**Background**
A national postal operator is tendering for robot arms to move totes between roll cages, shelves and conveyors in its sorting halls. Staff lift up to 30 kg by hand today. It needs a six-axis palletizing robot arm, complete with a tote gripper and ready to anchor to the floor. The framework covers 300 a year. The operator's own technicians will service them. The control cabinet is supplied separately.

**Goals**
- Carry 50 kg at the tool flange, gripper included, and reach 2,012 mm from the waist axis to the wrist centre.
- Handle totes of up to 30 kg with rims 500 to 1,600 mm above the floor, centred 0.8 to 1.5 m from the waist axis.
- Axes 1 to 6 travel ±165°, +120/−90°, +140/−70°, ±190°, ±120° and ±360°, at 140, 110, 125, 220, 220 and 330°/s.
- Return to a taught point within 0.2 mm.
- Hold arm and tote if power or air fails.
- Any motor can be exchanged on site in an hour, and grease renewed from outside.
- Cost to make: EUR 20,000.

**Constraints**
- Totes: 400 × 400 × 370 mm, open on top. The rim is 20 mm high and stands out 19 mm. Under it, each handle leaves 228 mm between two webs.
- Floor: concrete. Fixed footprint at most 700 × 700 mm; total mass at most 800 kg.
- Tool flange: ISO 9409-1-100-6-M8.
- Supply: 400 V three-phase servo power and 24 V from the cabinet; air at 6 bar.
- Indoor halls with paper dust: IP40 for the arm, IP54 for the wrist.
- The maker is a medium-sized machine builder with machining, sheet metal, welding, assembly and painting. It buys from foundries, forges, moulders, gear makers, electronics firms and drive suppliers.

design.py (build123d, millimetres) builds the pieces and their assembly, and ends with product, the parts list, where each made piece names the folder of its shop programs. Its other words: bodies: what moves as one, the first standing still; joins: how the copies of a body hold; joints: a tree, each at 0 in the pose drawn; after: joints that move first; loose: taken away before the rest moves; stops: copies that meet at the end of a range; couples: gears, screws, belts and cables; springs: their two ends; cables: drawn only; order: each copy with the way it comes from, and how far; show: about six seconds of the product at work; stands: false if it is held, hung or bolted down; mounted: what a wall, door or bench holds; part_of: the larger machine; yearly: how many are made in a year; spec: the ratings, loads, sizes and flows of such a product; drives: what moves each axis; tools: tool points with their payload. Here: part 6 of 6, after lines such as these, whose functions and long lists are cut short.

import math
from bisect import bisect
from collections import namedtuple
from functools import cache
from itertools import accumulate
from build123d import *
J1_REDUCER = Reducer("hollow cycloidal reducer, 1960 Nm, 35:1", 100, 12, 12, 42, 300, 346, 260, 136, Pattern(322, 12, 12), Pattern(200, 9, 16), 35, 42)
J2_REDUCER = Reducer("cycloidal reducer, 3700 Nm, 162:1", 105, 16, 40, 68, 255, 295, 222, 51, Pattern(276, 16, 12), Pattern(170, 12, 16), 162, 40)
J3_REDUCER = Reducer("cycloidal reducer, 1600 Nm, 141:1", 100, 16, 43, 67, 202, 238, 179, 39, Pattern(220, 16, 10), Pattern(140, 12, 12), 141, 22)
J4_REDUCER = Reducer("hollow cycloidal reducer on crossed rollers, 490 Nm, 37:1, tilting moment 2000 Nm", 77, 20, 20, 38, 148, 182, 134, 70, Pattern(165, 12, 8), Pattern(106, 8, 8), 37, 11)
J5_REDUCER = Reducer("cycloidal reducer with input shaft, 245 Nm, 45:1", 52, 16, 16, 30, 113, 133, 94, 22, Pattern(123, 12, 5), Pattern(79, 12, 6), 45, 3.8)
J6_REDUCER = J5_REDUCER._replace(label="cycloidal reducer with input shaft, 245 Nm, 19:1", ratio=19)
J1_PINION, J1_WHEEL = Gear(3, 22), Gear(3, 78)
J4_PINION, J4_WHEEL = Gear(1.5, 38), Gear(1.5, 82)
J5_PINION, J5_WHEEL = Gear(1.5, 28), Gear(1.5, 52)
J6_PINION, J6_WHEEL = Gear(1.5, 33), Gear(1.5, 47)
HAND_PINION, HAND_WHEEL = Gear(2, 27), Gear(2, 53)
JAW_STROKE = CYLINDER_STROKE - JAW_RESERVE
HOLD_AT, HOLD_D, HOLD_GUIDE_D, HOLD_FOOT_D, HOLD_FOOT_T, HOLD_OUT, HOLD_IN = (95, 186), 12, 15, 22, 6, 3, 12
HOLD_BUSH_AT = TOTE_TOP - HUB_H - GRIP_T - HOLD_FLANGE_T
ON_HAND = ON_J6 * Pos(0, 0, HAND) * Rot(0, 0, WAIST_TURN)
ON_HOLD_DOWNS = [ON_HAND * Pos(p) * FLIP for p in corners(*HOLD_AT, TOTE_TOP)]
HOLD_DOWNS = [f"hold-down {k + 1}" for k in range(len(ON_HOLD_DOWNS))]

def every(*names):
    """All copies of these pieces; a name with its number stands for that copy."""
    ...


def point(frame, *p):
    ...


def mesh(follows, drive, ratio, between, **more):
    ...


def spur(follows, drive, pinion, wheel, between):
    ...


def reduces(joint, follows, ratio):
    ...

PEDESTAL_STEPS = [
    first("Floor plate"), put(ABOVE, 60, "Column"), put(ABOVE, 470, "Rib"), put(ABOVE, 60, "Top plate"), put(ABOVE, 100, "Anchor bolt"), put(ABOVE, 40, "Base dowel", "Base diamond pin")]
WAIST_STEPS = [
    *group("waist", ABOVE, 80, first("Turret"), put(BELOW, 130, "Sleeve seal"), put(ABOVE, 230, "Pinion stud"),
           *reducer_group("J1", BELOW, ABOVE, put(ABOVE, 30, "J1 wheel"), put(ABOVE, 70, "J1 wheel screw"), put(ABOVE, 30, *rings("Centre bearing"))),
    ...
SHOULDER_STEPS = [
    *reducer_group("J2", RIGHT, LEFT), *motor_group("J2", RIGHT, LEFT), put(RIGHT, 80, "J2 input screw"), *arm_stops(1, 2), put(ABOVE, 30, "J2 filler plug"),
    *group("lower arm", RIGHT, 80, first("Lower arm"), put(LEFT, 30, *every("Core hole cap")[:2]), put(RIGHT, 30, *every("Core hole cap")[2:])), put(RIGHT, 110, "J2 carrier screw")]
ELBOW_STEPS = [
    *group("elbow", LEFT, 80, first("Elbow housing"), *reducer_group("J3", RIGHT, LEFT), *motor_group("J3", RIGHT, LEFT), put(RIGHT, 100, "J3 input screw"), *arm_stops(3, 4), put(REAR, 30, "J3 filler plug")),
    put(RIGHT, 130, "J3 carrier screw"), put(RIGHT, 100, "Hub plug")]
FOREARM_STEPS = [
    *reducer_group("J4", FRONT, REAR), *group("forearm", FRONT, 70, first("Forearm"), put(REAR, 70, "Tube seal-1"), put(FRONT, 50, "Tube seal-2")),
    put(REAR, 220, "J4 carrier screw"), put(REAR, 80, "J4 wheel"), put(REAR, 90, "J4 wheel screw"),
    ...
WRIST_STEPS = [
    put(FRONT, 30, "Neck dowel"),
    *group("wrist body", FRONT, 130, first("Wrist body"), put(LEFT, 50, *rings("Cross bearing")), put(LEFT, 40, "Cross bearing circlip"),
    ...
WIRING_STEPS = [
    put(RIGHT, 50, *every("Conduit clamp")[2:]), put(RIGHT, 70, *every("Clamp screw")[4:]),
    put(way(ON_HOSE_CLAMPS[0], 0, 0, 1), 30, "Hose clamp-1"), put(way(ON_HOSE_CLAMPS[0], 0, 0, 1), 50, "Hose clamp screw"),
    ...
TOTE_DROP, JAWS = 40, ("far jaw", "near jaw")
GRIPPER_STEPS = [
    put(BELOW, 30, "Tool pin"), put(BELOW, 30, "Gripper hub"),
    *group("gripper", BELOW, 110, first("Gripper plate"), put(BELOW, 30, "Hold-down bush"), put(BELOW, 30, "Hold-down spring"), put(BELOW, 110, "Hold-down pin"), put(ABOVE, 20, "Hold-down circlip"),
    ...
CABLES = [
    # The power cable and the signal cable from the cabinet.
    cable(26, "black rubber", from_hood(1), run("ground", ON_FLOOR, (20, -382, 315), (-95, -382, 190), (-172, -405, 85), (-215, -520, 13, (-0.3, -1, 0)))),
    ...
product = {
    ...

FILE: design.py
    "springs": [{"copy": f"Hold-down spring-{k + 1}", "from": [name, point(at, 0, 0, HOLD_FOOT_T)], "to": ["hand", point(at, 0, 0, HOLD_BUSH_AT)]} for k, (name, at) in enumerate(zip(HOLD_DOWNS, ON_HOLD_DOWNS))],
    "couples": [
        reduces("J1", "J1 gear", J1_REDUCER.ratio), spur("J1 rotor", "J1 gear", J1_PINION, J1_WHEEL, ["J1 pinion", "J1 wheel"]),
        reduces("J2", "J2 rotor", J2_REDUCER.ratio), reduces("J3", "J3 rotor", -J3_REDUCER.ratio),
        reduces("J4", "J4 gear", -J4_REDUCER.ratio), spur("J4 rotor", "J4 gear", J4_PINION, J4_WHEEL, ["J4 pinion", "J4 wheel"]),
        reduces("J5", "J5 gear", -J5_REDUCER.ratio), mesh("tube shaft", "J5 gear", 1, ["J5 mitre pinion", "J5 mitre wheel"]),
        *(spur(follows, drive, J5_PINION, J5_WHEEL, ["J5 pinion", "J5 wheel"]) for follows, drive in (("J5 rotor", "tube shaft"), ("J5 rotor with J4", "J4"))),
        reduces("J6", "J6 gear", -J6_REDUCER.ratio), spur("hand shaft", "J6 gear", HAND_PINION, HAND_WHEEL, ["Hand pinion", "Hand wheel"]),
        mesh("cross shaft", "hand shaft", -1, ["J6 mitre gear-3", "J6 mitre gear-4"]),
        *(mesh(follows, drive, -1, ["J6 mitre gear-1", "J6 mitre gear-2"]) for follows, drive in (("inner shaft", "cross shaft"), ("inner shaft with J5", "J5"))),
        *(spur(follows, drive, J6_PINION, J6_WHEEL, ["J6 pinion", "J6 wheel"]) for follows, drive in (("J6 rotor", "inner shaft"), ("J6 rotor with J5", "inner shaft with J5"), ("J6 rotor with J4", "J4")))],
    "drives": [
        {"joint": "J1", "by": every("J1 stator", "J1 rotor"), "rated": 1880, "peak": 4900, "speed": 140, "brake": True},
        {"joint": "J2", "by": every("J2 stator", "J2 rotor"), "rated": 3600, "peak": 9000, "speed": 110, "brake": True},
        {"joint": "J3", "by": every("J3 stator", "J3 rotor"), "rated": 1350, "peak": 4000, "speed": 125, "brake": True},
        {"joint": "J4", "by": ["Wrist stator-1", "Wrist rotor-1"], "rated": 200, "peak": 600, "speed": 220, "brake": True},
        {"joint": "J5", "by": ["Wrist stator-2", "Wrist rotor-2"], "rated": 200, "peak": 600, "speed": 220, "brake": True, "with": "J4"},
        # The J6 motor turns with J4 as well as with J5
        {"joint": "J6", "by": ["Wrist stator-3", "Wrist rotor-3"], "rated": 125, "peak": 375, "speed": 330, "brake": True, "with": "J5"},
        # At 6 bar. Without current the valve shuts the jaws, and without air their rod locks keep them shut; their guides bear a tote of 30 kg.
        *({"joint": name, "by": [f"Cylinder body-{k + 1}", f"Cylinder slide-{k + 1}"], "rated": 660, "peak": 750, "speed": 200, "brake": True} for k, name in enumerate(JAWS))],
    "tools": [{"on": "Tool flange-1", "at": point(ON_HAND, 0, 0, 0), "payload_kg": 50}],
    # Supply, all from the cabinet, which holds the main switch and the fuses, through the two connectors in the base:
    #   400 V three-phase from six servo drivers, rated and peak: J2 14 and 42 A on 2.5 mm2 and 70 A contacts; J1 9 and 28 A on 2.5 mm2 and J3 7 and 21 A on 1.5 mm2, both on 40 A contacts;
    #     J4 to J6 3 and 9 A each on 0.75 mm2 and 16 A contacts;
    #   earth on 6 mm2 to the screw in the base, and on a core of its own to each motor;
    #   24 V 6 A from the safety board's brake outputs, on one pair in each motor's power lead (1 A at J1 and J2, 0.8 A at J3, 0.5 A at J4 to J6) and 16 A contacts;
    #   each driver's PTC input, on a second pair in the power lead, through the signal connector;
    #   5 V 0.15 A and a serial pair from each driver in each encoder lead, with 3.6 V 0.3 mA from the battery board;
    #   24 V 1 A from the cabinet's outputs and inputs for the gripper valve, the four reed switches, the tote sensor and the pressure switch, which halts the arm when the air fails.
    # J1 and J2 have leads of their own; all else runs in the conduit to the plug pairs and terminals of the junction box, and the user lead to its outlet there.
    # The stop buttons on cabinet and pendant open both contactors and drop the brakes.
    "cables": CABLES,
    "order": PEDESTAL_STEPS + WAIST_STEPS + SHOULDER_STEPS + ELBOW_STEPS + FOREARM_STEPS + WRIST_STEPS + WIRING_STEPS + GRIPPER_STEPS,
    "show": [
        {"move": {"J2": 12, "J3": 14, "J5": -26}, "seconds": 1},
        {"move": {"J1": -150, "J2": 8, "J3": 30, "J4": 12, "J5": -38, "J6": -60}, "seconds": 1.8},
        {"move": {"J1": -165, "J2": -22, "J3": 32, "J4": 0, "J5": -10, "J6": -75}, "seconds": 1.2},
        {"move": {"far jaw": JAW_STROKE, "near jaw": JAW_STROKE}, "seconds": 0.4}, {"move": {"far jaw": 0, "near jaw": 0}, "seconds": 0.4},
        {"move": {"J1": -80, "J2": 14, "J3": 24, "J5": -38, "J6": -40}, "seconds": 1}, {"move": {"J1": 0, "J2": 0, "J3": 0, "J5": 0, "J6": 0}, "seconds": 1.2}],
    "stands": False,
    "mounted": every("Floor plate", "Anchor bolt"),
    "part_of": "robot cell, anchored to its concrete floor",
    # 520 kg for the arm, and an estimate of 160 kg for pedestal, gripper and tote. The body is IP40 and the wrist IP54
    "spec": {"grams": 680000, "volts": 400, "ip": 40, "mates": [["Tool flange-1", "PCD 100"]]},
}
